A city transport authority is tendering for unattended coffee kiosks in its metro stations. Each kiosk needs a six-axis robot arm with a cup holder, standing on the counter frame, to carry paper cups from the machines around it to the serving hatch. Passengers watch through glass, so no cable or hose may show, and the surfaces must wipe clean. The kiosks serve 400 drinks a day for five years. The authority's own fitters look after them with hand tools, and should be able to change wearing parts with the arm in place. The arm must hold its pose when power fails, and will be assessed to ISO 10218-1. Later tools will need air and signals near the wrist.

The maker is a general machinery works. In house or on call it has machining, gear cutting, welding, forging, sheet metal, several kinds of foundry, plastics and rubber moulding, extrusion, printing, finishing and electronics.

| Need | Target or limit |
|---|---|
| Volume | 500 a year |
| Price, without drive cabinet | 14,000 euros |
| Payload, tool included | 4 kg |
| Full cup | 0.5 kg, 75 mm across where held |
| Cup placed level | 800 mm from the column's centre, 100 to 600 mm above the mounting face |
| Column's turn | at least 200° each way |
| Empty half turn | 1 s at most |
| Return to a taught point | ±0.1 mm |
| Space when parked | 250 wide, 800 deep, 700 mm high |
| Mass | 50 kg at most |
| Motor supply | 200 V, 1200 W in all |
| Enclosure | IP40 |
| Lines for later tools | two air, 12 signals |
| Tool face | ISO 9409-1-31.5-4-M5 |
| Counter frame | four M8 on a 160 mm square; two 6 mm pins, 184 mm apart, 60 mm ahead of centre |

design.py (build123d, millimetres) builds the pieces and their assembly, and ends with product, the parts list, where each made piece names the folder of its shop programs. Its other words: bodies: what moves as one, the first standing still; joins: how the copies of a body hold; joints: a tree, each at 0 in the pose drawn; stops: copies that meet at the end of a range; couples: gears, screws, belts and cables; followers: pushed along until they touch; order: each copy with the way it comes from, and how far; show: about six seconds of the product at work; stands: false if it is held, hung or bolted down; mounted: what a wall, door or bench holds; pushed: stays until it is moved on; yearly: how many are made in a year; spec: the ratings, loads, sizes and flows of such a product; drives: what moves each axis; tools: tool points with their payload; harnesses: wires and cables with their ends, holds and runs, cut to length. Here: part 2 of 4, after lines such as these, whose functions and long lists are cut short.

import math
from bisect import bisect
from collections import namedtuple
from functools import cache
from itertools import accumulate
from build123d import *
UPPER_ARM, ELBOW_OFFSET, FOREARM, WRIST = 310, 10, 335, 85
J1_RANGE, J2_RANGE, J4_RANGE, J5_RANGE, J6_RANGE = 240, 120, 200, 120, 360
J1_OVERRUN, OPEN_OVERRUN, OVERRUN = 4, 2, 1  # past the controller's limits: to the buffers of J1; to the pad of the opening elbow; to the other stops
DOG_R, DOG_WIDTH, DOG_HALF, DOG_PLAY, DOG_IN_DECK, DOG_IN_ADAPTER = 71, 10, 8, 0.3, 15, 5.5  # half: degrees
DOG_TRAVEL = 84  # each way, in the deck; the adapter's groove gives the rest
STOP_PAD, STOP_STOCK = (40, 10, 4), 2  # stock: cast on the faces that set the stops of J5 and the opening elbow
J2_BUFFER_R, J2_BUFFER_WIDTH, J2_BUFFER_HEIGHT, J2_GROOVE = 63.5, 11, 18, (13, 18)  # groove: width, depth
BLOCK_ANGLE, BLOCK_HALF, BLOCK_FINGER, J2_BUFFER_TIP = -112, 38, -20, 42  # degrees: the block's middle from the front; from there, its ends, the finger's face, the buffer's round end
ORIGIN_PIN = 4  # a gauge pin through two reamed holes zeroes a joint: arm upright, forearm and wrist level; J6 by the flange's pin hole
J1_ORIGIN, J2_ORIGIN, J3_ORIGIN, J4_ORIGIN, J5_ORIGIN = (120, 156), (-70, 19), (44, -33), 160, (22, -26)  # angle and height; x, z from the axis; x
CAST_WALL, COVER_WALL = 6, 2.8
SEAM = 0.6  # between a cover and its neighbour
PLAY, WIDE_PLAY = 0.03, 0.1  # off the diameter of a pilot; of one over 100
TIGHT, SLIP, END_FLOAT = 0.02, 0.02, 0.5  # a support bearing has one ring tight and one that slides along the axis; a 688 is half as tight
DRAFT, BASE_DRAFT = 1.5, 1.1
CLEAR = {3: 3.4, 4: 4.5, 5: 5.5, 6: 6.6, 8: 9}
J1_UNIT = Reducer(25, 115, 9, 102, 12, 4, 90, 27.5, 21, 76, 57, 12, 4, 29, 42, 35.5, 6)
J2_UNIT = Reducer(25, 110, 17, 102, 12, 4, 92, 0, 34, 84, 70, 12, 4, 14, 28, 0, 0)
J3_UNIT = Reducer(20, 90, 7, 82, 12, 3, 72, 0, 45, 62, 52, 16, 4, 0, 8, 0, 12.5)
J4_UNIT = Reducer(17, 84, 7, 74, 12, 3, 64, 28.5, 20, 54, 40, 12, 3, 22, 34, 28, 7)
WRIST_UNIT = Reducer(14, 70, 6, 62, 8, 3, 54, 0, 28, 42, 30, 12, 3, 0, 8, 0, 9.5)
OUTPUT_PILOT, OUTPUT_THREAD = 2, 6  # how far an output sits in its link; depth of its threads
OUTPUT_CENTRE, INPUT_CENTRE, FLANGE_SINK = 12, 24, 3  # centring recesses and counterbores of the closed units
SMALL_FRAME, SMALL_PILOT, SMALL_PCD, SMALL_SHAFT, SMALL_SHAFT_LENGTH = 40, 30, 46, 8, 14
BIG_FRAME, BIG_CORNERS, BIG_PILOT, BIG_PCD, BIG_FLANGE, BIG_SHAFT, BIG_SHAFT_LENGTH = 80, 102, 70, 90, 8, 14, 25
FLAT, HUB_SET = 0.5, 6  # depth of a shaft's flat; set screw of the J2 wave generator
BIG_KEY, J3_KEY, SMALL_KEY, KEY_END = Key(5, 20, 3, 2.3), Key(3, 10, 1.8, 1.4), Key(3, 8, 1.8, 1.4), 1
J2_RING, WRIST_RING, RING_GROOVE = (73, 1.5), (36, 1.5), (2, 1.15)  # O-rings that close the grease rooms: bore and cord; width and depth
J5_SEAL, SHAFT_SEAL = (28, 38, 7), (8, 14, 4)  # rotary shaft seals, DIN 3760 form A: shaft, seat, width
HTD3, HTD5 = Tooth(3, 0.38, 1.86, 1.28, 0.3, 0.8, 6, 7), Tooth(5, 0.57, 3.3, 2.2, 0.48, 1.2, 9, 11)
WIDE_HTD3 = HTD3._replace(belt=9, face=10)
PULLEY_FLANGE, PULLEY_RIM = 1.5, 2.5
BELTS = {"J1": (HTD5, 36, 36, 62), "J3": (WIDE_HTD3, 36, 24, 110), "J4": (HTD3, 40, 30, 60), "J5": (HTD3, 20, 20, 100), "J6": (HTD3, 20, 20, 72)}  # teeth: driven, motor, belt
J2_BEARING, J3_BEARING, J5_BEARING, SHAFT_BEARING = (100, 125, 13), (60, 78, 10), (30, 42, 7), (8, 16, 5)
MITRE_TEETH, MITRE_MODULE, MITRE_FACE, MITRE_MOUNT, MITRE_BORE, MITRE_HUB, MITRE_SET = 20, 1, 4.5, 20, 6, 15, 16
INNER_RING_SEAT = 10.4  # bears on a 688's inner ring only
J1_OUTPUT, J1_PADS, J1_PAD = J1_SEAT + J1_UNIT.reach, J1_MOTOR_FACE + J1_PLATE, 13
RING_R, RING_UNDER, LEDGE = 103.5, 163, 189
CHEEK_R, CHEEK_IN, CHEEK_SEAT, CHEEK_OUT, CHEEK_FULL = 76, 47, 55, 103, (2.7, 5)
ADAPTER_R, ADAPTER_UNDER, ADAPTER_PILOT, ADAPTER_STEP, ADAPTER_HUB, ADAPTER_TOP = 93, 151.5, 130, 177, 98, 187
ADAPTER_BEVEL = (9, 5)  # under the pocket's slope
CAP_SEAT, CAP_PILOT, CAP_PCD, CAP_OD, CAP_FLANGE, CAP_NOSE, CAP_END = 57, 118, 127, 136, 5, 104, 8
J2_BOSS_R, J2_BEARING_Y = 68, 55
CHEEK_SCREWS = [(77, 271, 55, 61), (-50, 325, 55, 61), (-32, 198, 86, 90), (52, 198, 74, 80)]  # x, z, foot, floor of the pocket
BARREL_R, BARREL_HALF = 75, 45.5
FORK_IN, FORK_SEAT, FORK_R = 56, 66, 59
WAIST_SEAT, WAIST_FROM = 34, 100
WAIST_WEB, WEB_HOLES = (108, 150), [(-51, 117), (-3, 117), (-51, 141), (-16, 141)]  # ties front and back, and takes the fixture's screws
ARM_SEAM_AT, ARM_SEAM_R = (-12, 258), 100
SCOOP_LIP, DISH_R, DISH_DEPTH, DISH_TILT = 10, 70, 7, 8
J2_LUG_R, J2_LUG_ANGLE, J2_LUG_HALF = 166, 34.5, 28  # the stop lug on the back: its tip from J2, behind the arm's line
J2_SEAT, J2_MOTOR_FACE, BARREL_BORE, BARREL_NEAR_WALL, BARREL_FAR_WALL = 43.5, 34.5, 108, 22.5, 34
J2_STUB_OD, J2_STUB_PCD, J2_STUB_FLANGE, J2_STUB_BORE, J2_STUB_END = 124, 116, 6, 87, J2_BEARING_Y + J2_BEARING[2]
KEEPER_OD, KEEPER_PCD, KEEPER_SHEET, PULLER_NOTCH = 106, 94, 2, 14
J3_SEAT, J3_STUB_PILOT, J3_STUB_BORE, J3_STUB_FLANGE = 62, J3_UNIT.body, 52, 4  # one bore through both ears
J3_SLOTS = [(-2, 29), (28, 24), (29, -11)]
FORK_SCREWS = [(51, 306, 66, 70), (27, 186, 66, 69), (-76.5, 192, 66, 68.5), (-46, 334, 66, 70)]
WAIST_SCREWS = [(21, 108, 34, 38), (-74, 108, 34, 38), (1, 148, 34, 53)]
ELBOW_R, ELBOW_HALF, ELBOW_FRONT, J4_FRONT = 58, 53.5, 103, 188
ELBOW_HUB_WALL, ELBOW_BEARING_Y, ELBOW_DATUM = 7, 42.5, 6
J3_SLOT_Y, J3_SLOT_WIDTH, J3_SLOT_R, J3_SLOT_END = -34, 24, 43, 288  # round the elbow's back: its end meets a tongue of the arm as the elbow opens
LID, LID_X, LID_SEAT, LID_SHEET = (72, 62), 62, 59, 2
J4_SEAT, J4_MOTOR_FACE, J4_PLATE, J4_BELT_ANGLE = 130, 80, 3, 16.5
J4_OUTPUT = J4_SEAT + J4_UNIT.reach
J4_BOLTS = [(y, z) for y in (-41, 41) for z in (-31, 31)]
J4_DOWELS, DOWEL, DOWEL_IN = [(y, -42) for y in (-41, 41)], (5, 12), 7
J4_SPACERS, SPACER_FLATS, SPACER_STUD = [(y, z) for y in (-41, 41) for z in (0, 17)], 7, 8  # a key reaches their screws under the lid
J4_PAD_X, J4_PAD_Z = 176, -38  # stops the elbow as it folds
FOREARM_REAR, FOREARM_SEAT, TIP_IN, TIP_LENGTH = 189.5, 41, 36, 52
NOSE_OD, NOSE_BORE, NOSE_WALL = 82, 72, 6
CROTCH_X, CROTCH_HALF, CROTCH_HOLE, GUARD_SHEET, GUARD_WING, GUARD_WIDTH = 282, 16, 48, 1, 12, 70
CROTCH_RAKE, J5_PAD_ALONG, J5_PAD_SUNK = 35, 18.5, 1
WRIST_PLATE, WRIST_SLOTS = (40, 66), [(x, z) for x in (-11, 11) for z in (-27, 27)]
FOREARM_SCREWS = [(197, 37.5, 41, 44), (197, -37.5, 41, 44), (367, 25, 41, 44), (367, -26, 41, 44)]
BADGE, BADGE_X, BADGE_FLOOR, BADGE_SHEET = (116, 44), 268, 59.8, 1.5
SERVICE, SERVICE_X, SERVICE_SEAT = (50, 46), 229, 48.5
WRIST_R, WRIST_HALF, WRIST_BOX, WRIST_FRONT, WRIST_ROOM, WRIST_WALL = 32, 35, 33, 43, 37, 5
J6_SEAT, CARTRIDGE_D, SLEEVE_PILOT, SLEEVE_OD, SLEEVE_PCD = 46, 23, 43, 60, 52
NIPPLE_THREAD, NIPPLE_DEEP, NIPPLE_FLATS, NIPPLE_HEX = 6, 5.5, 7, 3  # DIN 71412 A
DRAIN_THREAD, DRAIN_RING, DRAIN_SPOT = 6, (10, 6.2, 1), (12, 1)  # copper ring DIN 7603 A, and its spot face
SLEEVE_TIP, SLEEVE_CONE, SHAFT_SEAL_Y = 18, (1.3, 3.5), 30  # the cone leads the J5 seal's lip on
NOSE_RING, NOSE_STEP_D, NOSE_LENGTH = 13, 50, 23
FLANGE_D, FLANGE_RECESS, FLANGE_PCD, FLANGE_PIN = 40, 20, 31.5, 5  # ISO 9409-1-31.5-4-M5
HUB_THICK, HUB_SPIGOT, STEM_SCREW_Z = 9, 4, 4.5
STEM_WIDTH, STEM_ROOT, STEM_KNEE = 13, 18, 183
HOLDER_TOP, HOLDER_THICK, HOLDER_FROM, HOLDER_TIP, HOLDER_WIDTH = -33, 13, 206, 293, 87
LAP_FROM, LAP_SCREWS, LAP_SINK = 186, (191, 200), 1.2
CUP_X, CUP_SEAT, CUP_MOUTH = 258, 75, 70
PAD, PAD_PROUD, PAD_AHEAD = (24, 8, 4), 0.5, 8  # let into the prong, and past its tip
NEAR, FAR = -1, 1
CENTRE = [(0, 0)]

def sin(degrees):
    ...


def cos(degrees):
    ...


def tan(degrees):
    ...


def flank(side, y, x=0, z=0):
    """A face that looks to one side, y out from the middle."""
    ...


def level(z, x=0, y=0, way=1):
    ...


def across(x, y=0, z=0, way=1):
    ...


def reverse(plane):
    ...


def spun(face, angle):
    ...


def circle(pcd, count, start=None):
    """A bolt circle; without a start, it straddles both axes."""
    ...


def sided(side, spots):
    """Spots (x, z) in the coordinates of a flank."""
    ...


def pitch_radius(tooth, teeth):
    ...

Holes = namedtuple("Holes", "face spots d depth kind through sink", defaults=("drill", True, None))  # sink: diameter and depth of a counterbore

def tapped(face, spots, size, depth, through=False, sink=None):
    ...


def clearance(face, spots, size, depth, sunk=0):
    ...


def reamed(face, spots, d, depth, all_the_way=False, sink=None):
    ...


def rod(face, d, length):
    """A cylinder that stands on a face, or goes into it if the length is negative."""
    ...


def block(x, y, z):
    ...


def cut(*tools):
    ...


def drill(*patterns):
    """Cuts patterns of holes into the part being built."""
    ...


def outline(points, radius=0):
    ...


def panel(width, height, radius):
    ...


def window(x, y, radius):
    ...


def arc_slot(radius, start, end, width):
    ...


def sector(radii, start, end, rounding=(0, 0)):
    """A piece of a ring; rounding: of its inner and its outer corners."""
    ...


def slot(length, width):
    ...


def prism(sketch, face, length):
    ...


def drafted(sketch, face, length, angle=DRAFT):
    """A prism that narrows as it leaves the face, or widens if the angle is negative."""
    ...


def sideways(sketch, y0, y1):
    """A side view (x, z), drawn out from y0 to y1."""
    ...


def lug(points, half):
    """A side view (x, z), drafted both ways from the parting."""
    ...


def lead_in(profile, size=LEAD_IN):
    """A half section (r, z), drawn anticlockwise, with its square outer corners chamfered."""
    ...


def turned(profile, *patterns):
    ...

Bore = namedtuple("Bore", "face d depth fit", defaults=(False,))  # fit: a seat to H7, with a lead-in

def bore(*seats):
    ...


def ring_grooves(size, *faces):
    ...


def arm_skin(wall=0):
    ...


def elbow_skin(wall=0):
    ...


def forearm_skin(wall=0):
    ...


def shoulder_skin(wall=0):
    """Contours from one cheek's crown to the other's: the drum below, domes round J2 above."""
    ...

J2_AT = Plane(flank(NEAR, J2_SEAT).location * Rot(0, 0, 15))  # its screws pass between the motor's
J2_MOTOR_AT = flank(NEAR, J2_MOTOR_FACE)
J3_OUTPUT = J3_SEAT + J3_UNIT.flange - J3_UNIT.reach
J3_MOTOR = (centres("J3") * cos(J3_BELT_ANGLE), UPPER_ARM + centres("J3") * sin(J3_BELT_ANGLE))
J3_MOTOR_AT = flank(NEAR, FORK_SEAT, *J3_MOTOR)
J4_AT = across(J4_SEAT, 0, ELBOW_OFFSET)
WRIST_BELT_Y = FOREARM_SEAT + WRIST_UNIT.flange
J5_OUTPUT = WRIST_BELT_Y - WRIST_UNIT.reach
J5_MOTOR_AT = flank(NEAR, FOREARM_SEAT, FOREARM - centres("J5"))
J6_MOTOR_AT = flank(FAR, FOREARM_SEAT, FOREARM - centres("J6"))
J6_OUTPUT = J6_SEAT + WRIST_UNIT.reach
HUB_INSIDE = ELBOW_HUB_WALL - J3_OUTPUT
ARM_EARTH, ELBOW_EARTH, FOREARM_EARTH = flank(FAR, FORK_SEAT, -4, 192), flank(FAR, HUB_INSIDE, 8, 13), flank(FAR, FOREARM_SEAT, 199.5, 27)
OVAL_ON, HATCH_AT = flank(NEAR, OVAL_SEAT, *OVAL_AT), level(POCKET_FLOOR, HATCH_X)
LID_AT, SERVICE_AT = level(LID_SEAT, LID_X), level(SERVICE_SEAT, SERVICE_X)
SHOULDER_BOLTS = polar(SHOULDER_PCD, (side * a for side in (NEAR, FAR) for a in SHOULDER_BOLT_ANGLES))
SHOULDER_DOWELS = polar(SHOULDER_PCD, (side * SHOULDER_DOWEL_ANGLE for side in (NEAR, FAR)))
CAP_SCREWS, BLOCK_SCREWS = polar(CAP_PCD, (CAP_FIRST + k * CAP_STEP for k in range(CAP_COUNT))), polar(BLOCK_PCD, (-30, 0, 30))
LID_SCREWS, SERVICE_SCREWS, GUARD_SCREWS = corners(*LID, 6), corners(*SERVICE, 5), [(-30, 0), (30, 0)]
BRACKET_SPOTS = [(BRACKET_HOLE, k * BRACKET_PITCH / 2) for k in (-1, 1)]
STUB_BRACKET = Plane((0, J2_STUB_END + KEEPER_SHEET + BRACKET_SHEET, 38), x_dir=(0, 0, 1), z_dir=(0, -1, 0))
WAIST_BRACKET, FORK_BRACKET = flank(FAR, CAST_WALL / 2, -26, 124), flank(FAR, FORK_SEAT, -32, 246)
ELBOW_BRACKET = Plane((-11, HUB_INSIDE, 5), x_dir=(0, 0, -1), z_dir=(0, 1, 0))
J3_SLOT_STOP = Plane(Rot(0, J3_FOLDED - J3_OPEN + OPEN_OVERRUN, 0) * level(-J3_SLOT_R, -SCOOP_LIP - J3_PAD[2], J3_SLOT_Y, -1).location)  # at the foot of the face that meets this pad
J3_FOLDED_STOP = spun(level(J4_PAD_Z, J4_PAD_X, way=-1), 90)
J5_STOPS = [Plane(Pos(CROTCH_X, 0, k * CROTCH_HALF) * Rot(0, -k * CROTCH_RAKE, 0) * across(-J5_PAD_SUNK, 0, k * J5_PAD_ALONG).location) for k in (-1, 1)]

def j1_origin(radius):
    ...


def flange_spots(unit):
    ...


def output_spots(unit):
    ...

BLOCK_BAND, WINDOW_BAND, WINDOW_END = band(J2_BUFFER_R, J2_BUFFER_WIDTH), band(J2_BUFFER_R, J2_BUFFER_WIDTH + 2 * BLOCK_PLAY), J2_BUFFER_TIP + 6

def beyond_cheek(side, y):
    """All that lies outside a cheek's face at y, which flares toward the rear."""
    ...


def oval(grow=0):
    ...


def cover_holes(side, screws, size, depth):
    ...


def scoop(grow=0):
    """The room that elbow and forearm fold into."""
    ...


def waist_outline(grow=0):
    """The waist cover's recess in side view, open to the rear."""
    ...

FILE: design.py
def arm_body(stock=0):
    with BuildPart() as arm:
        add(arm_skin())
        for side in (NEAR, FAR):
            cut(block((-120, 120), (side * (BARREL_HALF + stock), side * 120), (-120, WAIST_FROM - 2)),
                block((-120, 120), (side * (FORK_SEAT + stock), side * 120), (WAIST_FROM + 20, 420)))
        recess = drafted(waist_outline(-stock), Plane.XZ.offset(WAIST_SEAT + stock), 40, -DRAFT) if stock else sideways(waist_outline(), -WAIST_SEAT, -120)
        cut(recess, recess.mirror(Plane.XZ))
        add(Rot(0, -J2_LUG_ANGLE, 0) * lug([(0, J2_LUG_R), (0, J2_LUG_R - 16), (11, J2_LUG_R)], J2_LUG_HALF))
    return arm.part


def dish():
    """Clears the forearm's cover in the barrel's front."""
    return Rot(0, DISH_TILT, 0) * rod(level(-70, BARREL_R + DISH_R - DISH_DEPTH), 2 * DISH_R, 140)


def arm_room(stock=0):
    with BuildPart() as room:
        add(arm_skin(CAST_WALL))
        cut(block((-120, 120), (-120, 120), (-120, 30)), block((-120, 120), (-120, 120), (262, 420)))
        for side in (NEAR, FAR):
            cut(prism(outline([(side * y, z) for y, z in [(WAIST_SEAT - 8, 0), (WAIST_SEAT - 8, 178), (FORK_IN - 3, 200), (FORK_IN - 3, 300), (120, 300), (120, 0)]]), across(-120), 240))
        cut(scoop(4.5))
        cut(block((-120, 120), (-CAST_WALL / 2, CAST_WALL / 2), WAIST_WEB))
        cut(rod(flank(NEAR, BARREL_NEAR_WALL), 2 * BARREL_R, J2_GROOVE[1]))  # floor of the buffer's groove
        add(rod(flank(NEAR, J2_MOTOR_FACE - stock), BARREL_BORE, stock - J2_MOTOR_FACE))
        barrel = rod(flank(NEAR, BARREL_NEAR_WALL), 122, -BARREL_NEAR_WALL - BARREL_FAR_WALL)
        add(barrel.fillet(3, barrel.edges().sort_by(Axis.Y)[:1]))
    return room.part


def arm_windows(stock=0):
    (x, z), (low, high) = J3_MOTOR, WAIST_WEB
    return [rod(flank(NEAR, 0), BIG_PILOT - 2 * stock, 70), rod(flank(FAR, 0), BARREL_BORE - 2 * stock, 70),
            *(sideways(outline([(-61, low), (12, low), (-10, high), (-61, high)], 6), side * 18, side * 75) for side in (NEAR, FAR)),
            sideways(window((x - 22, x + 22), (z - 22.5, z + 22), 9), -85, 85),
            sideways(window((-58, -30), (135, z), 5), 18, 85)]


ARM_BORES = [Bore(flank(NEAR, BARREL_HALF), J2_UNIT.od, BARREL_HALF - J2_SEAT, True), Bore(reverse(J2_MOTOR_AT), BIG_PILOT, J2_SEAT - J2_MOTOR_FACE + 1, True),
             Bore(flank(FAR, BARREL_HALF), J2_STUB_OD, BARREL_HALF - J2_SEAT, True), Bore(flank(FAR, J2_SEAT), BARREL_BORE, J2_SEAT + J2_MOTOR_FACE),
             *(Bore(flank(side, FORK_SEAT, 0, UPPER_ARM), J3_UNIT.od + 1, FORK_SEAT - J3_SEAT) for side in (NEAR, FAR)),
             Bore(flank(NEAR, J3_SEAT, 0, UPPER_ARM), J3_UNIT.body, J3_SEAT - FORK_IN + 1, True),
             Bore(flank(FAR, J3_SEAT, 0, UPPER_ARM), J3_STUB_PILOT, J3_SEAT - FORK_IN + 1, True)]
J3_STUB_SPOTS = circle(J3_UNIT.pcd, 6, 0)
J2_RING_FACES = [J2_AT, reverse(J2_MOTOR_AT)]
J2_SWING, J2_END_PLAY = J2_RANGE + OVERRUN, math.degrees((J2_GROOVE[0] - J2_BUFFER_WIDTH) / 2 / J2_BUFFER_R)
BARREL_GROOVE = arc_slot(J2_BUFFER_R, BLOCK_ANGLE - BLOCK_HALF - J2_SWING, BLOCK_ANGLE + J2_BUFFER_TIP + J2_SWING - J2_END_PLAY, J2_GROOVE[0])
ARM_HOLES = [tapped(J2_AT, flange_spots(J2_UNIT), 4, J2_SEAT - J2_MOTOR_FACE + 3, True), tapped(flank(NEAR, J2_SEAT), circle(BIG_PCD, 4), 5, J2_SEAT - J2_MOTOR_FACE + 3, True),
             tapped(flank(FAR, J2_SEAT), circle(J2_STUB_PCD, 8), 4, J2_SEAT - BARREL_FAR_WALL, True),
             tapped(flank(NEAR, J3_SEAT, 0, UPPER_ARM), flange_spots(J3_UNIT), 3, J3_SEAT - FORK_IN, True),
             tapped(flank(FAR, J3_SEAT, 0, UPPER_ARM), J3_STUB_SPOTS, 4, J3_SEAT - FORK_IN, True),
             tapped(J3_MOTOR_AT, J3_SLOTS, 3, 6), tapped(FORK_BRACKET, BRACKET_SPOTS, 3, 6), tapped(ARM_EARTH, CENTRE, 4, 7),
             reamed(flank(FAR, BARREL_HALF), sided(FAR, [J2_ORIGIN]), ORIGIN_PIN, 7), reamed(flank(FAR, FORK_SEAT, 0, UPPER_ARM), sided(FAR, [J3_ORIGIN]), ORIGIN_PIN, FORK_SEAT - FORK_IN, True),
             *cover_holes(NEAR, FORK_SCREWS, 3, 6.5), *cover_holes(FAR, FORK_SCREWS, 3, 6.5)]
ARM_JIG_HOLES = [clearance(flank(NEAR, CAST_WALL / 2), WEB_HOLES, 5, CAST_WALL), tapped(WAIST_BRACKET, BRACKET_SPOTS, 3, CAST_WALL, True),
                 *cover_holes(NEAR, WAIST_SCREWS, 3, 7), *cover_holes(FAR, WAIST_SCREWS, 3, 7)]


def make_upper_arm():
    with BuildPart() as arm:
        add(arm_body())
        cut(dish())
        cut(scoop())
        cut(arm_room())
        cut(*arm_windows())
        bore(*ARM_BORES)
        cut(prism(BARREL_GROOVE, flank(NEAR, BARREL_HALF), -J2_GROOVE[1]))
        ring_grooves(J2_RING, *J2_RING_FACES)
        drill(*ARM_HOLES, *ARM_JIG_HOLES)
    return arm.part


def make_stop_pad(size=STOP_PAD):
    with BuildPart() as pad:
        extrude(panel(*size[:2], 2), size[2])
    return pad.part


# ---------------------------------------------------------------- elbow and J4 housing
def elbow_slot(grow=0):
    """As cast, with stock on its end; grow: the wall round the finished slot."""
    step = [J3_SLOT_STOP.from_local_coords((0 if grow else STOP_STOCK, 0, r - J3_SLOT_R)) for r in (30, 80)]
    with BuildSketch() as sketch:
        add(outline([*((p.X, p.Z) for p in step), (-80, 80), (-80, -80), *((r * cos(J3_SLOT_END), r * sin(J3_SLOT_END)) for r in (80, 30))]))
        if grow:
            offset(amount=grow, kind=Kind.INTERSECTION)
        Circle(J3_SLOT_R - grow, mode=Mode.SUBTRACT)
    return sideways(sketch.sketch, J3_SLOT_Y - J3_SLOT_WIDTH / 2 - grow, J3_SLOT_Y + J3_SLOT_WIDTH / 2 + grow)


def elbow_body(stock=0):
    with BuildPart() as elbow:
        add(elbow_skin())
        cut(block((ELBOW_FRONT + stock, 250), (-90, 90), (-90, 90)))
        with BuildSketch(LID_AT.offset(stock)):
            RectangleRounded(*LID, 8)
        extrude(amount=-6 - stock)
        cut(elbow_slot())
    return elbow.part


def elbow_room(stock=0):
    with BuildPart() as room:
        add(elbow_skin(5))
        cut(block((ELBOW_FRONT + 25, 250), (-90, 90), (-90, 90)))
        cut(rod(flank(NEAR, J3_OUTPUT - ELBOW_HUB_WALL), J3_UNIT.body + 14, 50), rod(flank(FAR, ELBOW_BEARING_Y - 3.5), J3_BEARING[1] + 12, 30))
        cut(rod(flank(FAR, ELBOW_BEARING_Y, *J3_ORIGIN), 12, 30), elbow_slot(5))
        if stock:
            cut(rod(flank(NEAR, J3_OUTPUT - ELBOW_HUB_WALL - stock), J3_UNIT.out_d, 10))
        cut(*(prism(window((y - math.copysign(6, y), 1.6 * y), (z - math.copysign(6, z), 2.4 * z), 5), across(ELBOW_FRONT - 16, 0, ELBOW_OFFSET), 50) for y, z in J4_BOLTS))
    return room.part


def elbow_windows(stock=0):
    return [prism(window((-26, 26), (-22, 22), 6), LID_AT.offset(-15), 35), rod(flank(FAR, 30), J3_BEARING[1] - 6 - 2 * stock, 45),
            rod(flank(NEAR, J3_OUTPUT + OUTPUT_PILOT + stock), J3_UNIT.body + 2 - 2 * stock, 48)]


ELBOW_BORES = [Bore(flank(NEAR, ELBOW_HALF + 1), J3_UNIT.body + 2, ELBOW_HALF + 1 - J3_OUTPUT - OUTPUT_PILOT),
               Bore(flank(NEAR, J3_OUTPUT + OUTPUT_PILOT), J3_UNIT.out_d, OUTPUT_PILOT, True),
               Bore(flank(FAR, ELBOW_HALF + 1), J3_BEARING[1] + 4, ELBOW_HALF + 1 - ELBOW_BEARING_Y - J3_BEARING[2]),
               Bore(flank(FAR, ELBOW_BEARING_Y + J3_BEARING[2]), J3_BEARING[1] - TIGHT, J3_BEARING[2], True),
               Bore(flank(FAR, ELBOW_BEARING_Y), J3_BEARING[1] - 6, ELBOW_BEARING_Y + J3_OUTPUT - ELBOW_HUB_WALL)]
ELBOW_HOLES = [clearance(flank(NEAR, J3_OUTPUT), circle(J3_UNIT.out_pcd, J3_UNIT.out_count), 4, ELBOW_HUB_WALL + 2),
               tapped(across(ELBOW_FRONT, 0, ELBOW_OFFSET), J4_BOLTS, 5, 11.5), reamed(across(ELBOW_FRONT, 0, ELBOW_OFFSET), J4_DOWELS, DOWEL[0], 6),
               tapped(LID_AT, LID_SCREWS, 3, 9, True), reamed(flank(FAR, ELBOW_HALF, *J3_ORIGIN), CENTRE, ORIGIN_PIN, 6),
               reamed(flank(FAR, HUB_INSIDE), CENTRE, ELBOW_DATUM, ELBOW_HUB_WALL, True),
               tapped(ELBOW_BRACKET, BRACKET_SPOTS, 3, ELBOW_HUB_WALL, True), tapped(ELBOW_EARTH, CENTRE, 4, ELBOW_HUB_WALL, True)]
J3_SLOT_POCKET, J3_SLOT_DEPTH = window((0, 10), (-J3_SLOT_WIDTH / 2 - 1, J3_SLOT_WIDTH / 2 + 1), 3.5), ELBOW_R + 1 - J3_SLOT_R


def make_elbow():
    with BuildPart() as elbow:
        add(elbow_body())
        cut(elbow_room())
        cut(*elbow_windows())
        bore(*ELBOW_BORES)
        cut(prism(J3_SLOT_POCKET, J3_SLOT_STOP, J3_SLOT_DEPTH))
        drill(*ELBOW_HOLES)
    return elbow.part


def j4_housing_body(stock=0):
    with BuildPart() as housing:
        add(elbow_skin())
        add(block((ELBOW_FRONT - stock, J4_FRONT + stock), (-90, 90), (-90, 90)), mode=Mode.INTERSECT)
    return housing.part


J4_MOUTH, J4_BACK = across(J4_FRONT, 0, ELBOW_OFFSET), across(ELBOW_FRONT, 0, ELBOW_OFFSET, -1)
J4_BOLT_GRIP = 40
J4_BORES = [Bore(J4_MOUTH, J4_UNIT.od + 2, J4_FRONT - J4_SEAT), Bore(J4_AT, J4_UNIT.body, J4_SEAT - ELBOW_FRONT + 1, True)]
J4_HOLES = [clearance(J4_MOUTH, J4_BOLTS, 5, J4_FRONT - ELBOW_FRONT, J4_FRONT - ELBOW_FRONT - J4_BOLT_GRIP),
            tapped(J4_BACK, flange_spots(J4_UNIT), 3, J4_SEAT - ELBOW_FRONT, True, (4, 17)),
            tapped(J4_BACK, J4_SPACERS, 4, SPACER_STUD + 1.5), reamed(J4_BACK, J4_DOWELS, DOWEL[0], DOWEL_IN),
            reamed(level(J4_PAD_Z - 5, J4_ORIGIN, way=-1), CENTRE, ORIGIN_PIN, 10.5, True, (7, 3))]
J4_PAD_SEAT = panel(STOP_PAD[0] + 3, STOP_PAD[1] + 2, 4)


def make_j4_housing():
    with BuildPart() as housing:
        add(j4_housing_body())
        cut(prism(J4_PAD_SEAT, J3_FOLDED_STOP, STOP_PAD[2]))
        bore(*J4_BORES)
        drill(*J4_HOLES)
    return housing.part


# ---------------------------------------------------------------- forearm
J5_PAD_SEAT = panel(STOP_PAD[0] + 5, STOP_PAD[1] + 2, 5.5)


def crotch(grow=0):
    """The gap between the fork's tips, cut back for the wrist's swing."""
    x, rise = CROTCH_X - grow, 50
    back = x - rise * tan(CROTCH_RAKE)
    edge = [(x, CROTCH_HALF), (back, CROTCH_HALF + rise), (405, CROTCH_HALF + rise)]
    return sideways(outline(edge + [(u, -v) for u, v in edge[::-1]]), -TIP_IN - grow, TIP_IN + grow)


def forearm_body(stock=0):
    with BuildPart() as forearm:
        add(forearm_skin())
        plan = [(FOREARM_REAR - stock, FOREARM_SEAT + stock), (420, FOREARM_SEAT + stock)]
        ridge = [(FOREARM_REAR - stock - 1, 0)] if stock else []  # the rear face is cast with draft, and milled flat
        add(prism(outline([*ridge, *plan, *((x, -y) for x, y in plan[::-1])]), level(-70), 140), mode=Mode.INTERSECT)
        add(rod(across(J4_OUTPUT - OUTPUT_PILOT - stock), NOSE_OD, 45 + stock))
        with BuildSketch(SERVICE_AT.offset(stock)):
            RectangleRounded(*SERVICE, 5)
        extrude(amount=-4 - stock)
    return forearm.part


def forearm_room(stock=0):
    with BuildPart() as room:
        add(forearm_skin(4.5))
        add(block((FOREARM_REAR + 4, 300), (8 - FOREARM_SEAT, FOREARM_SEAT - 8), (-70, 70)), mode=Mode.INTERSECT)
        cut(crotch(4), *(prism(J5_PAD_SEAT, seat, -4) for seat in J5_STOPS))
        cut(*(sideways(window((185, x + 5), (z * 0.86, z * 1.5), 3), side * 28, side * 50) for x, z, _, _ in FOREARM_SCREWS[:2] for side in (NEAR, FAR)))
        add(rod(across(J4_OUTPUT + NOSE_WALL), NOSE_BORE, FOREARM_REAR + 6 - J4_OUTPUT - NOSE_WALL))
        cut(rod(level(5 - NOSE_BORE / 2, J4_ORIGIN), 12, -10))
    return room.part


def forearm_windows(stock=0):
    j5, j6 = J5_MOTOR_AT.origin.X, J6_MOTOR_AT.origin.X
    return [sideways(window((j5 - 22, j6 + 21.5), (-21.5, 21.5), 7), -60, 60),
            sideways(window((j5 - 10, j5 + 19), (-37, 30), 5), 20, 60), sideways(window((j6 - 19, j6 + 9), (-37, 30), 5), -60, -20),
            rod(across(CROTCH_X + 5), CROTCH_HOLE, -25), prism(window((-16, 20), (-19.5, 19.5), 15), SERVICE_AT.offset(-12), 30)]


NOSE_FACE = across(J4_OUTPUT, way=-1)
TUBE_FLANGE = 2
FOREARM_BORES = [Bore(NOSE_FACE.offset(OUTPUT_PILOT), J4_UNIT.out_d, OUTPUT_PILOT, True), Bore(NOSE_FACE, J4_UNIT.in_d + 1, TUBE_FLANGE),
                 Bore(NOSE_FACE, J4_UNIT.bore - 1.8, NOSE_WALL + 1),
                 Bore(flank(NEAR, FOREARM_SEAT, FOREARM), WRIST_UNIT.body, FOREARM_SEAT - TIP_IN + 1, True),
                 Bore(flank(FAR, FOREARM_SEAT, FOREARM), SLEEVE_PILOT, FOREARM_SEAT - TIP_IN + 1, True)]
FOREARM_HOLES = [clearance(NOSE_FACE, output_spots(J4_UNIT), 3, NOSE_WALL),
                 tapped(flank(NEAR, FOREARM_SEAT, FOREARM), flange_spots(WRIST_UNIT), 3, FOREARM_SEAT - TIP_IN, True),
                 tapped(flank(FAR, FOREARM_SEAT, FOREARM), circle(SLEEVE_PCD, 4), 3, FOREARM_SEAT - TIP_IN, True),
                 tapped(J5_MOTOR_AT, WRIST_SLOTS, 3, 5), tapped(J6_MOTOR_AT, WRIST_SLOTS, 3, 5), tapped(SERVICE_AT, SERVICE_SCREWS, 3, 7, True),
                 tapped(FOREARM_EARTH, CENTRE, 4, 8, True), reamed(flank(FAR, FOREARM_SEAT, FOREARM), sided(FAR, [J5_ORIGIN]), ORIGIN_PIN, FOREARM_SEAT - TIP_IN, True),
                 *(tapped(flank(side, FOREARM_SEAT), sided(side, FOREARM_SCREWS[:2]), 3, 6) for side in (NEAR, FAR)),
                 *(tapped(flank(side, FOREARM_SEAT), sided(side, FOREARM_SCREWS[2:]), 3, FOREARM_SEAT - TIP_IN, True) for side in (NEAR, FAR))]
FOREARM_JIG_HOLES = [tapped(across(CROTCH_X), GUARD_SCREWS, 3, 4, True), reamed(level(-NOSE_OD / 2, J4_ORIGIN, way=-1), CENTRE, ORIGIN_PIN, 6, True)]


def make_forearm():
    with BuildPart() as forearm:
        add(forearm_body())
        cut(crotch())
        cut(forearm_room())
        cut(*forearm_windows())
        bore(*FOREARM_BORES)
        cut(*(prism(J5_PAD_SEAT, seat, STOP_PAD[2]) for seat in J5_STOPS))
        drill(*FOREARM_HOLES, *FOREARM_JIG_HOLES)
    return forearm.part


# ---------------------------------------------------------------- moulded covers, cut from the skins
Cover = namedtuple("Cover", "side skin zone screws dents")  # zone: the part of the skin that it takes
BOSS_D, POCKET_D = 9, 6.4


def cover_bosses(cover):
    rim = min(screw[2] for screw in cover.screws)
    return [Solid.make_cone(BOSS_D / 2, BOSS_D / 2 + 50 * tan(DRAFT), 50, flank(cover.side, foot - 3 * (foot == rim), x, z)) for x, z, foot, _ in cover.screws]


def cover_pockets(cover):
    """Screw pockets with their holes, and what else is sunk into the outside."""
    r, hole = POCKET_D / 2, CLEAR[3] / 2
    return [flank(cover.side, floor, x, z).location * turned([(0, foot - floor), (hole, foot - floor), (hole + (floor - foot) * tan(0.6), 0), (r, 0), (r + 25 * tan(DRAFT), 25), (0, 25)])
            for x, z, foot, floor in cover.screws] + cover.dents


def cover_room(cover):
    with BuildPart() as room:
        add(cover.skin(COVER_WALL))
        cut(*cover_bosses(cover))
    return room.part

def moulded(cover):
    with BuildPart() as shell:
        add(cover.skin())
        add(cover.zone, mode=Mode.INTERSECT)
        cut(cover_room(cover))
        cut(*cover_pockets(cover))
    return shell.part


def other_side(shape):
    with BuildPart() as part:
        add(shape.mirror(Plane.XZ))
    return part.part


def cheek_cover(side):
    with BuildPart() as zone:
        add(beyond_cheek(side, CHEEK_SEAT))
        split(bisect_by=level(LEDGE + SEAM))
        if side == NEAR:
            cut(prism(oval(2.5), OVAL_ON.offset(-60), 200))
    return Cover(side, shoulder_skin, zone.part, CHEEK_SCREWS, [])


def fork_cover(side):
    with BuildPart() as zone:
        add(rod(flank(side, FORK_SEAT, *ARM_SEAM_AT), 2 * ARM_SEAM_R, 90))
        add(block((-160, 160), (side * FORK_SEAT, side * (FORK_SEAT + 90)), (ARM_SEAM_AT[1] - 30, 450)))
    return Cover(side, arm_skin, zone.part, FORK_SCREWS, [])


def waist_cover(side):
    zone = drafted(waist_outline(-1.5 * SEAM), Plane.XZ.offset(WAIST_SEAT), 80, -0.7)
    return Cover(side, arm_skin, zone if side == NEAR else zone.mirror(Plane.XZ), WAIST_SCREWS, [])


@cache
def closed_forearm_skin(wall=0):
    """With a rear wall, which comes into the open when J4 turns."""
    rear = FOREARM_REAR - 0.5 + wall
    plan = [(rear + 80 * tan(DRAFT), 80), (420, 80)]
    return (forearm_skin(wall) & prism(outline([(rear, 0), *plan, *((x, -y) for x, y in plan[::-1])]), level(-70), 140)).solid()


def forearm_cover(side):
    with BuildPart() as badge:  # the shallow seat of the oval badge
        with BuildSketch(flank(side, BADGE_FLOOR, BADGE_X)):
            SlotOverall(*BADGE)
        extrude(amount=4)
    return Cover(side, closed_forearm_skin, block((0, 480), (side * FOREARM_SEAT, side * 150), (-120, 120)), FOREARM_SCREWS, [badge.part])


def make_near_cheek_cover():
    return moulded(cheek_cover(NEAR))


def make_far_cheek_cover():
    return moulded(cheek_cover(FAR))


def make_near_fork_cover():
    return other_side(make_far_fork_cover())


@cache
def make_far_fork_cover():
    return moulded(fork_cover(FAR))


def make_near_waist_cover():
    return other_side(make_far_waist_cover())


@cache
def make_far_waist_cover():
    return moulded(waist_cover(FAR))


def make_near_forearm_cover():
    return other_side(make_far_forearm_cover())


@cache
def make_far_forearm_cover():
    return moulded(forearm_cover(FAR))


# ---------------------------------------------------------------- wrist
def wrist_outline():
    with BuildSketch() as sketch:
        Circle(WRIST_R)
        Rectangle(WRIST_BOX, 2 * WRIST_R, align=(Align.MIN, Align.CENTER))
    return sketch.sketch


WRIST_BEARING_Y = WRIST_HALF - J5_BEARING[2]
J5_SEAL_Y = WRIST_BEARING_Y - END_FLOAT
WRIST_NECK = WRIST_UNIT.od - 1
WRIST_RING_FACES = [flank(NEAR, J5_OUTPUT), across(WRIST_FRONT)]  # round the J5 output's screws, and under the cartridge's flange
WRIST_BORES = [Bore(flank(NEAR, WRIST_HALF), WRIST_UNIT.body + 2, WRIST_HALF - J5_OUTPUT - OUTPUT_PILOT),
               Bore(flank(NEAR, J5_OUTPUT + OUTPUT_PILOT), WRIST_UNIT.out_d, OUTPUT_PILOT, True),
               Bore(flank(FAR, WRIST_HALF), J5_BEARING[1] - TIGHT, J5_BEARING[2], True),
               Bore(flank(FAR, WRIST_BEARING_Y), J5_SEAL[1], END_FLOAT + J5_SEAL[2], True),
               Bore(flank(FAR, J5_SEAL_Y - J5_SEAL[2]), WRIST_ROOM, J5_SEAL_Y - J5_SEAL[2] + J5_OUTPUT - WRIST_WALL),
               Bore(across(WRIST_FRONT), CARTRIDGE_D, WRIST_FRONT - 14, True)]
WRIST_HOLES = [clearance(flank(NEAR, J5_OUTPUT), output_spots(WRIST_UNIT), 3, WRIST_WALL), tapped(across(WRIST_FRONT), flange_spots(WRIST_UNIT), 3, 9),
               reamed(flank(FAR, WRIST_HALF), sided(FAR, [J5_ORIGIN]), ORIGIN_PIN, 6)]
GREASE_IN, GREASE_OUT = level(-WRIST_R, way=-1), across(DRAIN_SPOT[1] - WRIST_R, way=-1)  # nipple and drain of the mitre gears' room
DRAIN_SEAT = Bore(GREASE_OUT.offset(DRAIN_SPOT[1]), *DRAIN_SPOT)
WRIST_JIG_HOLES = [tapped(face, CENTRE, size, WRIST_R - WRIST_ROOM / 2 + 0.5, True) for face, size in ((GREASE_IN, NIPPLE_THREAD), (GREASE_OUT, DRAIN_THREAD))]


def make_wrist_housing():
    with BuildPart() as housing:
        add(sideways(wrist_outline(), -WRIST_HALF, WRIST_HALF))
        add(rod(across(WRIST_BOX), WRIST_NECK, WRIST_FRONT - WRIST_BOX))
        bore(*WRIST_BORES, DRAIN_SEAT)
        ring_grooves(WRIST_RING, *WRIST_RING_FACES)
        drill(*WRIST_HOLES, *WRIST_JIG_HOLES)
    return housing.part


NOSE_PROFILE = lead_in([(WRIST_UNIT.body / 2, 0), (WRIST_UNIT.od / 2, 0), (WRIST_UNIT.od / 2, NOSE_RING), (NOSE_STEP_D / 2 + 4, NOSE_RING + 2), (NOSE_STEP_D / 2 + 4, NOSE_LENGTH - 2), (NOSE_STEP_D / 2, NOSE_LENGTH),
                        (WRIST_UNIT.out_d / 2 + 0.5, NOSE_LENGTH), (WRIST_UNIT.out_d / 2 + 0.5, NOSE_LENGTH - 3.5), (WRIST_UNIT.body / 2, NOSE_LENGTH - 3.5)])
NOSE_HOLES = [clearance(level(NOSE_LENGTH), flange_spots(WRIST_UNIT), 3, NOSE_LENGTH, NOSE_LENGTH - NOSE_RING)]  # the heads stand on the ring's shoulder


def make_nose_ring():
    return turned(NOSE_PROFILE, *NOSE_HOLES)


FLANGE_THICK = WRIST - J6_OUTPUT
FLANGE_PROFILE = lead_in([(0, -2), ((OUTPUT_CENTRE - PLAY) / 2, -2), ((OUTPUT_CENTRE - PLAY) / 2, 0), (FLANGE_D / 2, 0), (FLANGE_D / 2, FLANGE_THICK), (FLANGE_RECESS / 2, FLANGE_THICK), (FLANGE_RECESS / 2, FLANGE_THICK - 6), (0, FLANGE_THICK - 6)], 0.3)
FLANGE_PIN_SPOT = [(0, FLANGE_PCD / 2)]
FLANGE_SCREWS = [spot for spot in output_spots(WRIST_UNIT) if all(math.dist(spot, at) > 7 for at in circle(FLANGE_PCD, 4) + FLANGE_PIN_SPOT)]  # the six that lie clear of the tool's holes
FLANGE_HOLES = [clearance(level(FLANGE_THICK), FLANGE_SCREWS, 3, FLANGE_THICK, 4),
                tapped(level(FLANGE_THICK), circle(FLANGE_PCD, 4), 5, FLANGE_THICK, True), Holes(level(FLANGE_THICK), FLANGE_PIN_SPOT, FLANGE_PIN, DOWEL_IN, "ream", False)]


def make_tool_flange():
    return turned(FLANGE_PROFILE, *FLANGE_HOLES)


# ---------------------------------------------------------------- cup tool
HUB_PROFILE = lead_in([(0, -HUB_SPIGOT), ((FLANGE_RECESS - PLAY) / 2, -HUB_SPIGOT), ((FLANGE_RECESS - PLAY) / 2, 0), (FLANGE_D / 2 + 1, 0), (FLANGE_D / 2 + 1, HUB_THICK), (0, HUB_THICK)])
STEM_SPOTS = [(0, -STEM_SCREW_Z), (0, STEM_SCREW_Z)]
HUB_HOLES = [clearance(level(0, way=-1), circle(FLANGE_PCD, 4), 5, HUB_THICK), Holes(level(0, way=-1), [(0, -FLANGE_PCD / 2)], FLANGE_PIN, 5.5, "ream", False),
             clearance(level(-HUB_SPIGOT, way=-1), STEM_SPOTS, 4, HUB_THICK + HUB_SPIGOT, 7)]
STEM_FROM, HOLDER_UNDER, LAP_Z = WRIST + HUB_THICK, HOLDER_TOP - HOLDER_THICK, HOLDER_TOP - 6
STEM_OUTLINE = [(STEM_FROM, -STEM_ROOT / 2), (STEM_FROM + 5, -STEM_ROOT / 2), (STEM_KNEE - 2, HOLDER_UNDER), (HOLDER_FROM, HOLDER_UNDER),
                (HOLDER_FROM, HOLDER_TOP), (STEM_KNEE + 1, HOLDER_TOP), (STEM_FROM + 7, STEM_ROOT / 2), (STEM_FROM, STEM_ROOT / 2)]
LAP_SPOTS = [(x, 0) for x in LAP_SCREWS]
STEM_HOLES = [tapped(across(STEM_FROM, way=-1), STEM_SPOTS, 4, 7.2), tapped(level(LAP_Z, way=-1), LAP_SPOTS, 3, HOLDER_TOP - LAP_Z, True)]
HOLDER_HOLES = [clearance(level(HOLDER_UNDER, way=-1), LAP_SPOTS, 3, LAP_Z - HOLDER_UNDER, LAP_SINK)]


def make_tool_hub():
    return turned(HUB_PROFILE, *HUB_HOLES)


def stem_outline():
    with BuildSketch() as sketch:
        add(outline(STEM_OUTLINE))
        fillet(sketch.vertices().filter_by_position(Axis.X, STEM_FROM + 1, LAP_FROM), 8)
    return sketch.sketch


def make_tool_stem():
    with BuildPart() as stem:
        extrude(Plane.XZ * stem_outline().face(), STEM_WIDTH / 2, both=True)
        cut(block((LAP_FROM, HOLDER_FROM), (-30, 30), (HOLDER_UNDER, LAP_Z)))
        drill(*STEM_HOLES)
    return stem.part


def holder_outline():
    half, neck, mouth = HOLDER_WIDTH / 2, STEM_WIDTH / 2, CUP_MOUTH / 2
    edge = [(LAP_FROM + 0.2, neck), (HOLDER_FROM, neck), (HOLDER_FROM + 9, 26), (CUP_X - 18, half), (HOLDER_TIP, half)]
    with BuildSketch() as sketch:
        add(outline(edge + [(x, -y) for x, y in edge[::-1]]))
        fillet(sketch.vertices().filter_by_position(Axis.X, HOLDER_FROM + 5, CUP_X), 30)
        fillet(sketch.vertices().filter_by_position(Axis.X, HOLDER_FROM - 1, HOLDER_FROM + 1), 6)
        with Locations((CUP_X, 0)):
            Circle(CUP_SEAT / 2, mode=Mode.SUBTRACT)
            Rectangle(HOLDER_TIP, 2 * mouth, align=(Align.MIN, Align.CENTER), mode=Mode.SUBTRACT)
        fillet(sketch.vertices().group_by(Axis.X)[-1], 3)
    return sketch.sketch


PAD_AT = reverse(flank(NEAR, CUP_MOUTH / 2 - PAD_PROUD + PAD[2], HOLDER_TIP + PAD_AHEAD - PAD[0] / 2, HOLDER_TOP - HOLDER_THICK / 2))
PAD_REBATE, PAD_CEILING = window((HOLDER_TIP + PAD_AHEAD - PAD[0] - 3, HOLDER_TIP + 8), (PAD_AT.origin.Y, PAD_AT.origin.Y + 9), 3), PAD_AT.origin.Z + PAD[1] / 2


def make_cup_holder():
    with BuildPart() as holder:
        extrude(level(HOLDER_UNDER) * holder_outline().face(), HOLDER_THICK)
        cut(block((LAP_FROM, HOLDER_FROM), (-30, 30), (LAP_Z, 0)))
        cut(prism(PAD_REBATE, level(PAD_CEILING), -HOLDER_THICK))
        drill(*HOLDER_HOLES)
    return holder.part


def make_cup_pad():
    with BuildPart() as pad:
        with BuildSketch():
            RectangleRounded(PAD[0], PAD[1], 3)
        extrude(amount=PAD[2])
    return pad.part


# ---------------------------------------------------------------- turned pieces of the joints
J1_TUBE, J4_TUBE = (J1_UNIT.bore - 2, J1_UNIT.in_d, 76), (J4_UNIT.bore - 2, J4_UNIT.in_d + 0.8, 72.5)  # outside, flange, length
ADAPTER_PROFILE = lead_in([(59, ADAPTER_UNDER), (ADAPTER_R, ADAPTER_UNDER), (ADAPTER_R, RING_UNDER), ((ADAPTER_PILOT - WIDE_PLAY) / 2, RING_UNDER), ((ADAPTER_PILOT - WIDE_PLAY) / 2, ADAPTER_STEP + 0.5),
                           (ADAPTER_HUB / 2, ADAPTER_STEP + 0.5), (ADAPTER_HUB / 2, ADAPTER_TOP - ADAPTER_BEVEL[1]), (ADAPTER_HUB / 2 - ADAPTER_BEVEL[0], ADAPTER_TOP),
                           (J1_TUBE[0] / 2 + 0.1, ADAPTER_TOP), (J1_TUBE[0] / 2 + 0.1, J1_OUTPUT + TUBE_FLANGE),
                           (J1_TUBE[1] / 2 + 0.1, J1_OUTPUT + TUBE_FLANGE), (J1_TUBE[1] / 2 + 0.1, J1_OUTPUT), (J1_UNIT.out_d / 2, J1_OUTPUT), (J1_UNIT.out_d / 2, ADAPTER_STEP),
                           (42, ADAPTER_STEP), (48, ADAPTER_STEP - 5), (59, ADAPTER_STEP - 5)])
ADAPTER_HOLES = [clearance(level(ADAPTER_TOP), output_spots(J1_UNIT), 4, ADAPTER_TOP - J1_OUTPUT, 3), tapped(level(RING_UNDER), SHOULDER_BOLTS, 8, RING_UNDER - ADAPTER_UNDER, True),
                 reamed(j1_origin(ADAPTER_R), CENTRE, ORIGIN_PIN, 6, True), reamed(level(RING_UNDER), SHOULDER_DOWELS, DOWEL[0], DOWEL_IN)]
ADAPTER_ARC = J1_RANGE + J1_OVERRUN - DOG_TRAVEL + DOG_HALF
ADAPTER_GROOVE = arc_slot(DOG_R, -ADAPTER_ARC, ADAPTER_ARC, DOG_WIDTH + DOG_PLAY)


def make_j1_adapter():
    with BuildPart() as adapter:
        add(turned(ADAPTER_PROFILE, *ADAPTER_HOLES))
        cut(prism(ADAPTER_GROOVE, level(ADAPTER_UNDER), DOG_IN_ADAPTER))
    return adapter.part


def tube_profile(outside, flange, length):
    r, wall = outside / 2, 1.5
    return lead_in([(r - wall, TUBE_FLANGE - length), (r, TUBE_FLANGE - length), (r, 0), (flange / 2, 0), (flange / 2, TUBE_FLANGE), (r - wall, TUBE_FLANGE)])


def make_j1_cable_tube():
    return turned(tube_profile(*J1_TUBE))


def make_j4_cable_tube():
    return turned(tube_profile(*J4_TUBE))


CAP_DEPTH = J2_SEAT + J2_UNIT.reach - CAP_SEAT
CAP_PROFILE = lead_in([(J2_UNIT.od / 2 + 1, -6), ((CAP_PILOT - WIDE_PLAY) / 2, -6), ((CAP_PILOT - WIDE_PLAY) / 2, 0), (CAP_OD / 2, 0), (CAP_OD / 2, CAP_FLANGE), (CAP_PILOT / 2, CAP_FLANGE), (CAP_PILOT / 2, 14),
                       (CAP_NOSE / 2, CAP_DEPTH), (CAP_NOSE / 2, CAP_DEPTH + CAP_END), (0, CAP_DEPTH + CAP_END), (0, CAP_DEPTH + 2), (25, CAP_DEPTH + 2), (25, CAP_DEPTH),
                       (J2_UNIT.out_d / 2, CAP_DEPTH), (J2_UNIT.out_d / 2, CAP_DEPTH - OUTPUT_PILOT), (J2_UNIT.body / 2 + 1, CAP_DEPTH - OUTPUT_PILOT), (J2_UNIT.body / 2 + 1, 9), (J2_UNIT.od / 2 + 1, 9)])
CAP_HOLES = [clearance(level(CAP_FLANGE), CAP_SCREWS, 4, CAP_FLANGE), clearance(level(CAP_DEPTH + CAP_END), circle(J2_UNIT.out_pcd, J2_UNIT.out_count, 0), 4, CAP_END, 3)]
CAP_NOTCH = sector((WINDOW_BAND[0], CAP_OD / 2 + 6), BLOCK_ANGLE - BLOCK_HALF - 4, BLOCK_ANGLE + WINDOW_END + 1, (4.5, 4.5))  # lets the stop block and its buffer through


def make_j2_output_cap():
    with BuildPart() as cap:
        add(turned(CAP_PROFILE, *CAP_HOLES))
        extrude(CAP_NOTCH, CAP_DEPTH, both=True, mode=Mode.SUBTRACT)
    return cap.part


J2_STUB_PROFILE = lead_in([(J2_STUB_BORE / 2, J2_SEAT), ((J2_STUB_OD - PLAY) / 2, J2_SEAT), ((J2_STUB_OD - PLAY) / 2, J2_SEAT + J2_STUB_FLANGE), (KEEPER_OD / 2, J2_SEAT + J2_STUB_FLANGE),
                           (KEEPER_OD / 2, J2_BEARING_Y), ((J2_BEARING[0] + TIGHT) / 2, J2_BEARING_Y), ((J2_BEARING[0] + TIGHT) / 2, J2_STUB_END), (J2_STUB_BORE / 2, J2_STUB_END)])
KEEPER_SCREWS, STUB_BRACKET_SCREWS = circle(KEEPER_PCD, 4, 0)[:3], [(y, -STUB_BRACKET.origin.Z - x) for x, y in BRACKET_SPOTS]
J2_STUB_HOLES = [clearance(level(J2_SEAT + J2_STUB_FLANGE), circle(J2_STUB_PCD, 8), 4, J2_STUB_FLANGE), tapped(level(J2_STUB_END), KEEPER_SCREWS + STUB_BRACKET_SCREWS, 3, 6)]
J2_STUB_NOTCHES = [Bore(level(J2_STUB_END, *at), PULLER_NOTCH, J2_BEARING[2] + 3) for at in circle(KEEPER_PCD, 2, 45)]  # a puller's claws reach behind the inner ring


def make_j2_stub():
    with BuildPart() as stub:
        add(turned(J2_STUB_PROFILE, *J2_STUB_HOLES))
        bore(*J2_STUB_NOTCHES)
    return stub.part


J3_STUB_SHOULDER = ELBOW_BEARING_Y + J3_BEARING[2] + END_FLOAT
J3_STUB_PROFILE = lead_in([(J3_STUB_BORE / 2, ELBOW_BEARING_Y), ((J3_BEARING[0] - SLIP) / 2, ELBOW_BEARING_Y), ((J3_BEARING[0] - SLIP) / 2, J3_STUB_SHOULDER),
                           (J3_BEARING[0] / 2 + 2, J3_STUB_SHOULDER), ((J3_STUB_PILOT - PLAY) / 2, FORK_IN), ((J3_STUB_PILOT - PLAY) / 2, J3_SEAT), (J3_UNIT.od / 2, J3_SEAT),
                           (J3_UNIT.od / 2, J3_SEAT + J3_STUB_FLANGE), (J3_STUB_BORE / 2, J3_SEAT + J3_STUB_FLANGE)], 0.8)
J3_STUB_HOLES = [clearance(level(J3_SEAT + J3_STUB_FLANGE), J3_STUB_SPOTS, 4, J3_STUB_FLANGE)]


def make_j3_stub():
    return turned(J3_STUB_PROFILE, *J3_STUB_HOLES)


SEAT_R, LAND_R, SEAT_END = (SHAFT_BEARING[1] - TIGHT / 2) / 2, SHAFT_BEARING[1] / 2 - 1, MITRE_MOUNT + SHAFT_BEARING[2]
SLEEVE_BEARINGS, CARTRIDGE_BEARINGS = (MITRE_MOUNT, WRIST_BELT_Y - SHAFT_BEARING[2]), (MITRE_MOUNT, SEAT_END + 2)
TRACK_R, SEAL_SEAT_R = J5_SEAL[0] / 2, SHAFT_SEAL[1] / 2
SLEEVE_PROFILE = lead_in([(SEAT_R, SLEEVE_TIP), (TRACK_R - SLEEVE_CONE[0], SLEEVE_TIP), (TRACK_R, SLEEVE_TIP + SLEEVE_CONE[1]), (TRACK_R, WRIST_BEARING_Y), ((J5_BEARING[0] - SLIP) / 2, WRIST_BEARING_Y),
                          ((J5_BEARING[0] - SLIP) / 2, WRIST_HALF + END_FLOAT), (J5_BEARING[0] / 2 + 1.5, WRIST_HALF + END_FLOAT),
                          (J5_BEARING[0] / 2 + 1.5, TIP_IN), ((SLEEVE_PILOT - PLAY) / 2, TIP_IN), ((SLEEVE_PILOT - PLAY) / 2, FOREARM_SEAT),
                          (SLEEVE_OD / 2, FOREARM_SEAT), (SLEEVE_OD / 2, WRIST_BELT_Y), (SEAT_R, WRIST_BELT_Y), (SEAT_R, SLEEVE_BEARINGS[1]), (LAND_R, SLEEVE_BEARINGS[1]),
                          (LAND_R, SHAFT_SEAL_Y + 3), (SEAL_SEAT_R - 1.5, SHAFT_SEAL_Y + 3), (SEAL_SEAT_R - 1.5, SHAFT_SEAL_Y), (SEAL_SEAT_R, SHAFT_SEAL_Y), (SEAL_SEAT_R, SEAT_END), (SEAT_R, SEAT_END)])
SLEEVE_HOLES = [clearance(level(WRIST_BELT_Y), circle(SLEEVE_PCD, 4), 3, WRIST_UNIT.flange, FLANGE_SINK)]


def make_cross_shaft_sleeve():
    return turned(SLEEVE_PROFILE, *SLEEVE_HOLES)


COUPLING_FROM, COUPLING_D, COUPLING_SET = CARTRIDGE_BEARINGS[1] + SHAFT_BEARING[2] + 1, 15, J6_SEAT - 5
CARTRIDGE_PROFILE = lead_in([(SEAT_R, MITRE_MOUNT), ((CARTRIDGE_D - PLAY) / 2, MITRE_MOUNT), ((CARTRIDGE_D - PLAY) / 2, WRIST_FRONT), (WRIST_NECK / 2, WRIST_FRONT), (WRIST_NECK / 2, J6_SEAT),
                             ((INPUT_CENTRE - PLAY) / 2, J6_SEAT), ((INPUT_CENTRE - PLAY) / 2, J6_SEAT + 1.5), (SEAT_R + 1, J6_SEAT + 1.5), (SEAT_R + 1, COUPLING_FROM), (SEAT_R, COUPLING_FROM - 1),
                             (SEAT_R, CARTRIDGE_BEARINGS[1]), (LAND_R, CARTRIDGE_BEARINGS[1]), (LAND_R, SEAT_END), (SEAT_R, SEAT_END)])
CARTRIDGE_HOLES = [clearance(level(J6_SEAT), flange_spots(WRIST_UNIT), 3, J6_SEAT - WRIST_FRONT)]


def make_j6_cartridge():
    with BuildPart() as cartridge:
        add(turned(CARTRIDGE_PROFILE, *CARTRIDGE_HOLES))
        ring_grooves(WRIST_RING, level(J6_SEAT))  # shuts the coupling's room against the sealed reducer
    return cartridge.part


GEAR_END = [(0, 9), ((MITRE_BORE - PLAY) / 2, 9), ((MITRE_BORE - PLAY) / 2, MITRE_MOUNT), (SMALL_SHAFT / 2, MITRE_MOUNT)]
PULLEY_END = WRIST_BELT_Y + WRIST_UNIT.in_length
CROSS_SHAFT_PROFILE = lead_in([*GEAR_END, (SMALL_SHAFT / 2, PULLEY_END), (0, PULLEY_END)], 0.3)
J6_SHAFT_PROFILE = lead_in([*GEAR_END, (SMALL_SHAFT / 2, COUPLING_FROM - 1), (INNER_RING_SEAT / 2, COUPLING_FROM - 1), (INNER_RING_SEAT / 2, COUPLING_FROM), (COUPLING_D / 2, COUPLING_FROM),
                            (COUPLING_D / 2, J6_SEAT - 0.5), (SMALL_SHAFT / 2, J6_SEAT - 0.5), (SMALL_SHAFT / 2, COUPLING_FROM + 3), (0, COUPLING_FROM + 3)], 0.3)
GEAR_FLAT = (MITRE_BORE, 9, MITRE_MOUNT - 1.5)  # shaft, from, to


def set_screw_face(radius, z, angle=90):
    """Keys and flats lie on +x; a hub's second hold is a quarter turn on."""
    return Plane(Rot(Z=angle) * across(radius, 0, z).location)


J6_SHAFT_HOLES = [tapped(set_screw_face(COUPLING_D / 2, COUPLING_SET, angle), CENTRE, 3, COUPLING_D / 2 - 3, True) for angle in (0, 90)]


def key_seat(key, shaft, tip):
    """The floor of the keyway at a shaft's tip."""
    return spun(across(shaft / 2 - key.in_shaft, 0, tip - math.copysign(KEY_END + key.length / 2, tip)), 90)


def make_key(key):
    with BuildPart() as part:
        extrude(slot(key.length, key.width), key.width)
        chamfer(part.edges().filter_by(Plane.XY), 0.2)
    return part.part


def keyway(key, shaft, tip):
    return prism(slot(key.length, key.width), key_seat(key, shaft, tip), key.width)


def hub_keyway(key, shaft):
    return block((0, shaft / 2 + key.in_hub), (-key.width / 2, key.width / 2), (-1, 40))


def flat(shaft, start, end):
    return block((shaft / 2 - FLAT, shaft / 2 + 0.5), (-shaft / 2, shaft / 2), (start, end))


def make_cross_shaft():
    with BuildPart() as shaft:
        add(turned(CROSS_SHAFT_PROFILE))
        cut(flat(*GEAR_FLAT), keyway(SMALL_KEY, SMALL_SHAFT, PULLEY_END))
    return shaft.part


def make_j6_shaft():
    with BuildPart() as shaft:
        add(turned(J6_SHAFT_PROFILE, *J6_SHAFT_HOLES))
        cut(flat(*GEAR_FLAT))
    return shaft.part


# ---------------------------------------------------------------- pulleys: the two of a belt have their flanges on opposite sides
Pulley = namedtuple("Pulley", "tooth teeth collar profile holes keyway", defaults=(None,))
J1_PULLEY_WEB, J4_COLLAR = 5.5, 3.5


def tip_radius(tooth, teeth):
    return round(pitch_radius(tooth, teeth) - tooth.land, 2)


def shaft_pulley(tooth, teeth, shaft, key):
    r, top, hole = tip_radius(tooth, teeth), PULLEY_FLANGE + tooth.face, (shaft + PLAY) / 2
    boss = (shaft + INNER_RING_SEAT - SMALL_SHAFT) / 2
    profile = [(hole, 0), (boss, 0), (boss + 0.5, 0.5), (r + PULLEY_RIM, 0.5), (r + PULLEY_RIM, PULLEY_FLANGE), (r, PULLEY_FLANGE), (r, top), (hole, top)]
    return Pulley(tooth, teeth, PULLEY_FLANGE, lead_in(profile, 0.3), tapped(set_screw_face(r, top - tooth.face / 2), CENTRE, key.width, r - hole + 1, True), hub_keyway(key, shaft))


def ring_pulley(tooth, teeth, unit, collar, web=0):
    r, top, hole, seat = tip_radius(tooth, teeth), collar + tooth.face, unit.bore / 2, unit.in_d / 2
    face = PULLEY_FLANGE + web if web else top
    mouth = [(seat + 1, top), (seat + 1, face)] if web else []
    profile = [(seat, 0), (r + PULLEY_RIM, 0), (r + PULLEY_RIM, collar), (r, collar), (r, top), *mouth, (hole, face), (hole, PULLEY_FLANGE), (seat, PULLEY_FLANGE)]
    return Pulley(tooth, teeth, collar, lead_in(profile, 0.3), clearance(level(face), circle(unit.in_pcd, 6), 3, face - PULLEY_FLANGE))


PULLEY_20, PULLEY_30 = (shaft_pulley(HTD3, teeth, SMALL_SHAFT, SMALL_KEY) for teeth in (20, 30))
J3_PULLEY, J3_MOTOR_PULLEY = (shaft_pulley(WIDE_HTD3, teeth, SMALL_SHAFT, J3_KEY) for teeth in BELTS["J3"][1:3])
J1_MOTOR_PULLEY = shaft_pulley(HTD5, BELTS["J1"][2], BIG_SHAFT, BIG_KEY)
J1_PULLEY = ring_pulley(HTD5, BELTS["J1"][1], J1_UNIT, J4_COLLAR, J1_PULLEY_WEB)
J4_PULLEY = ring_pulley(HTD3, BELTS["J4"][1], J4_UNIT, J4_COLLAR)
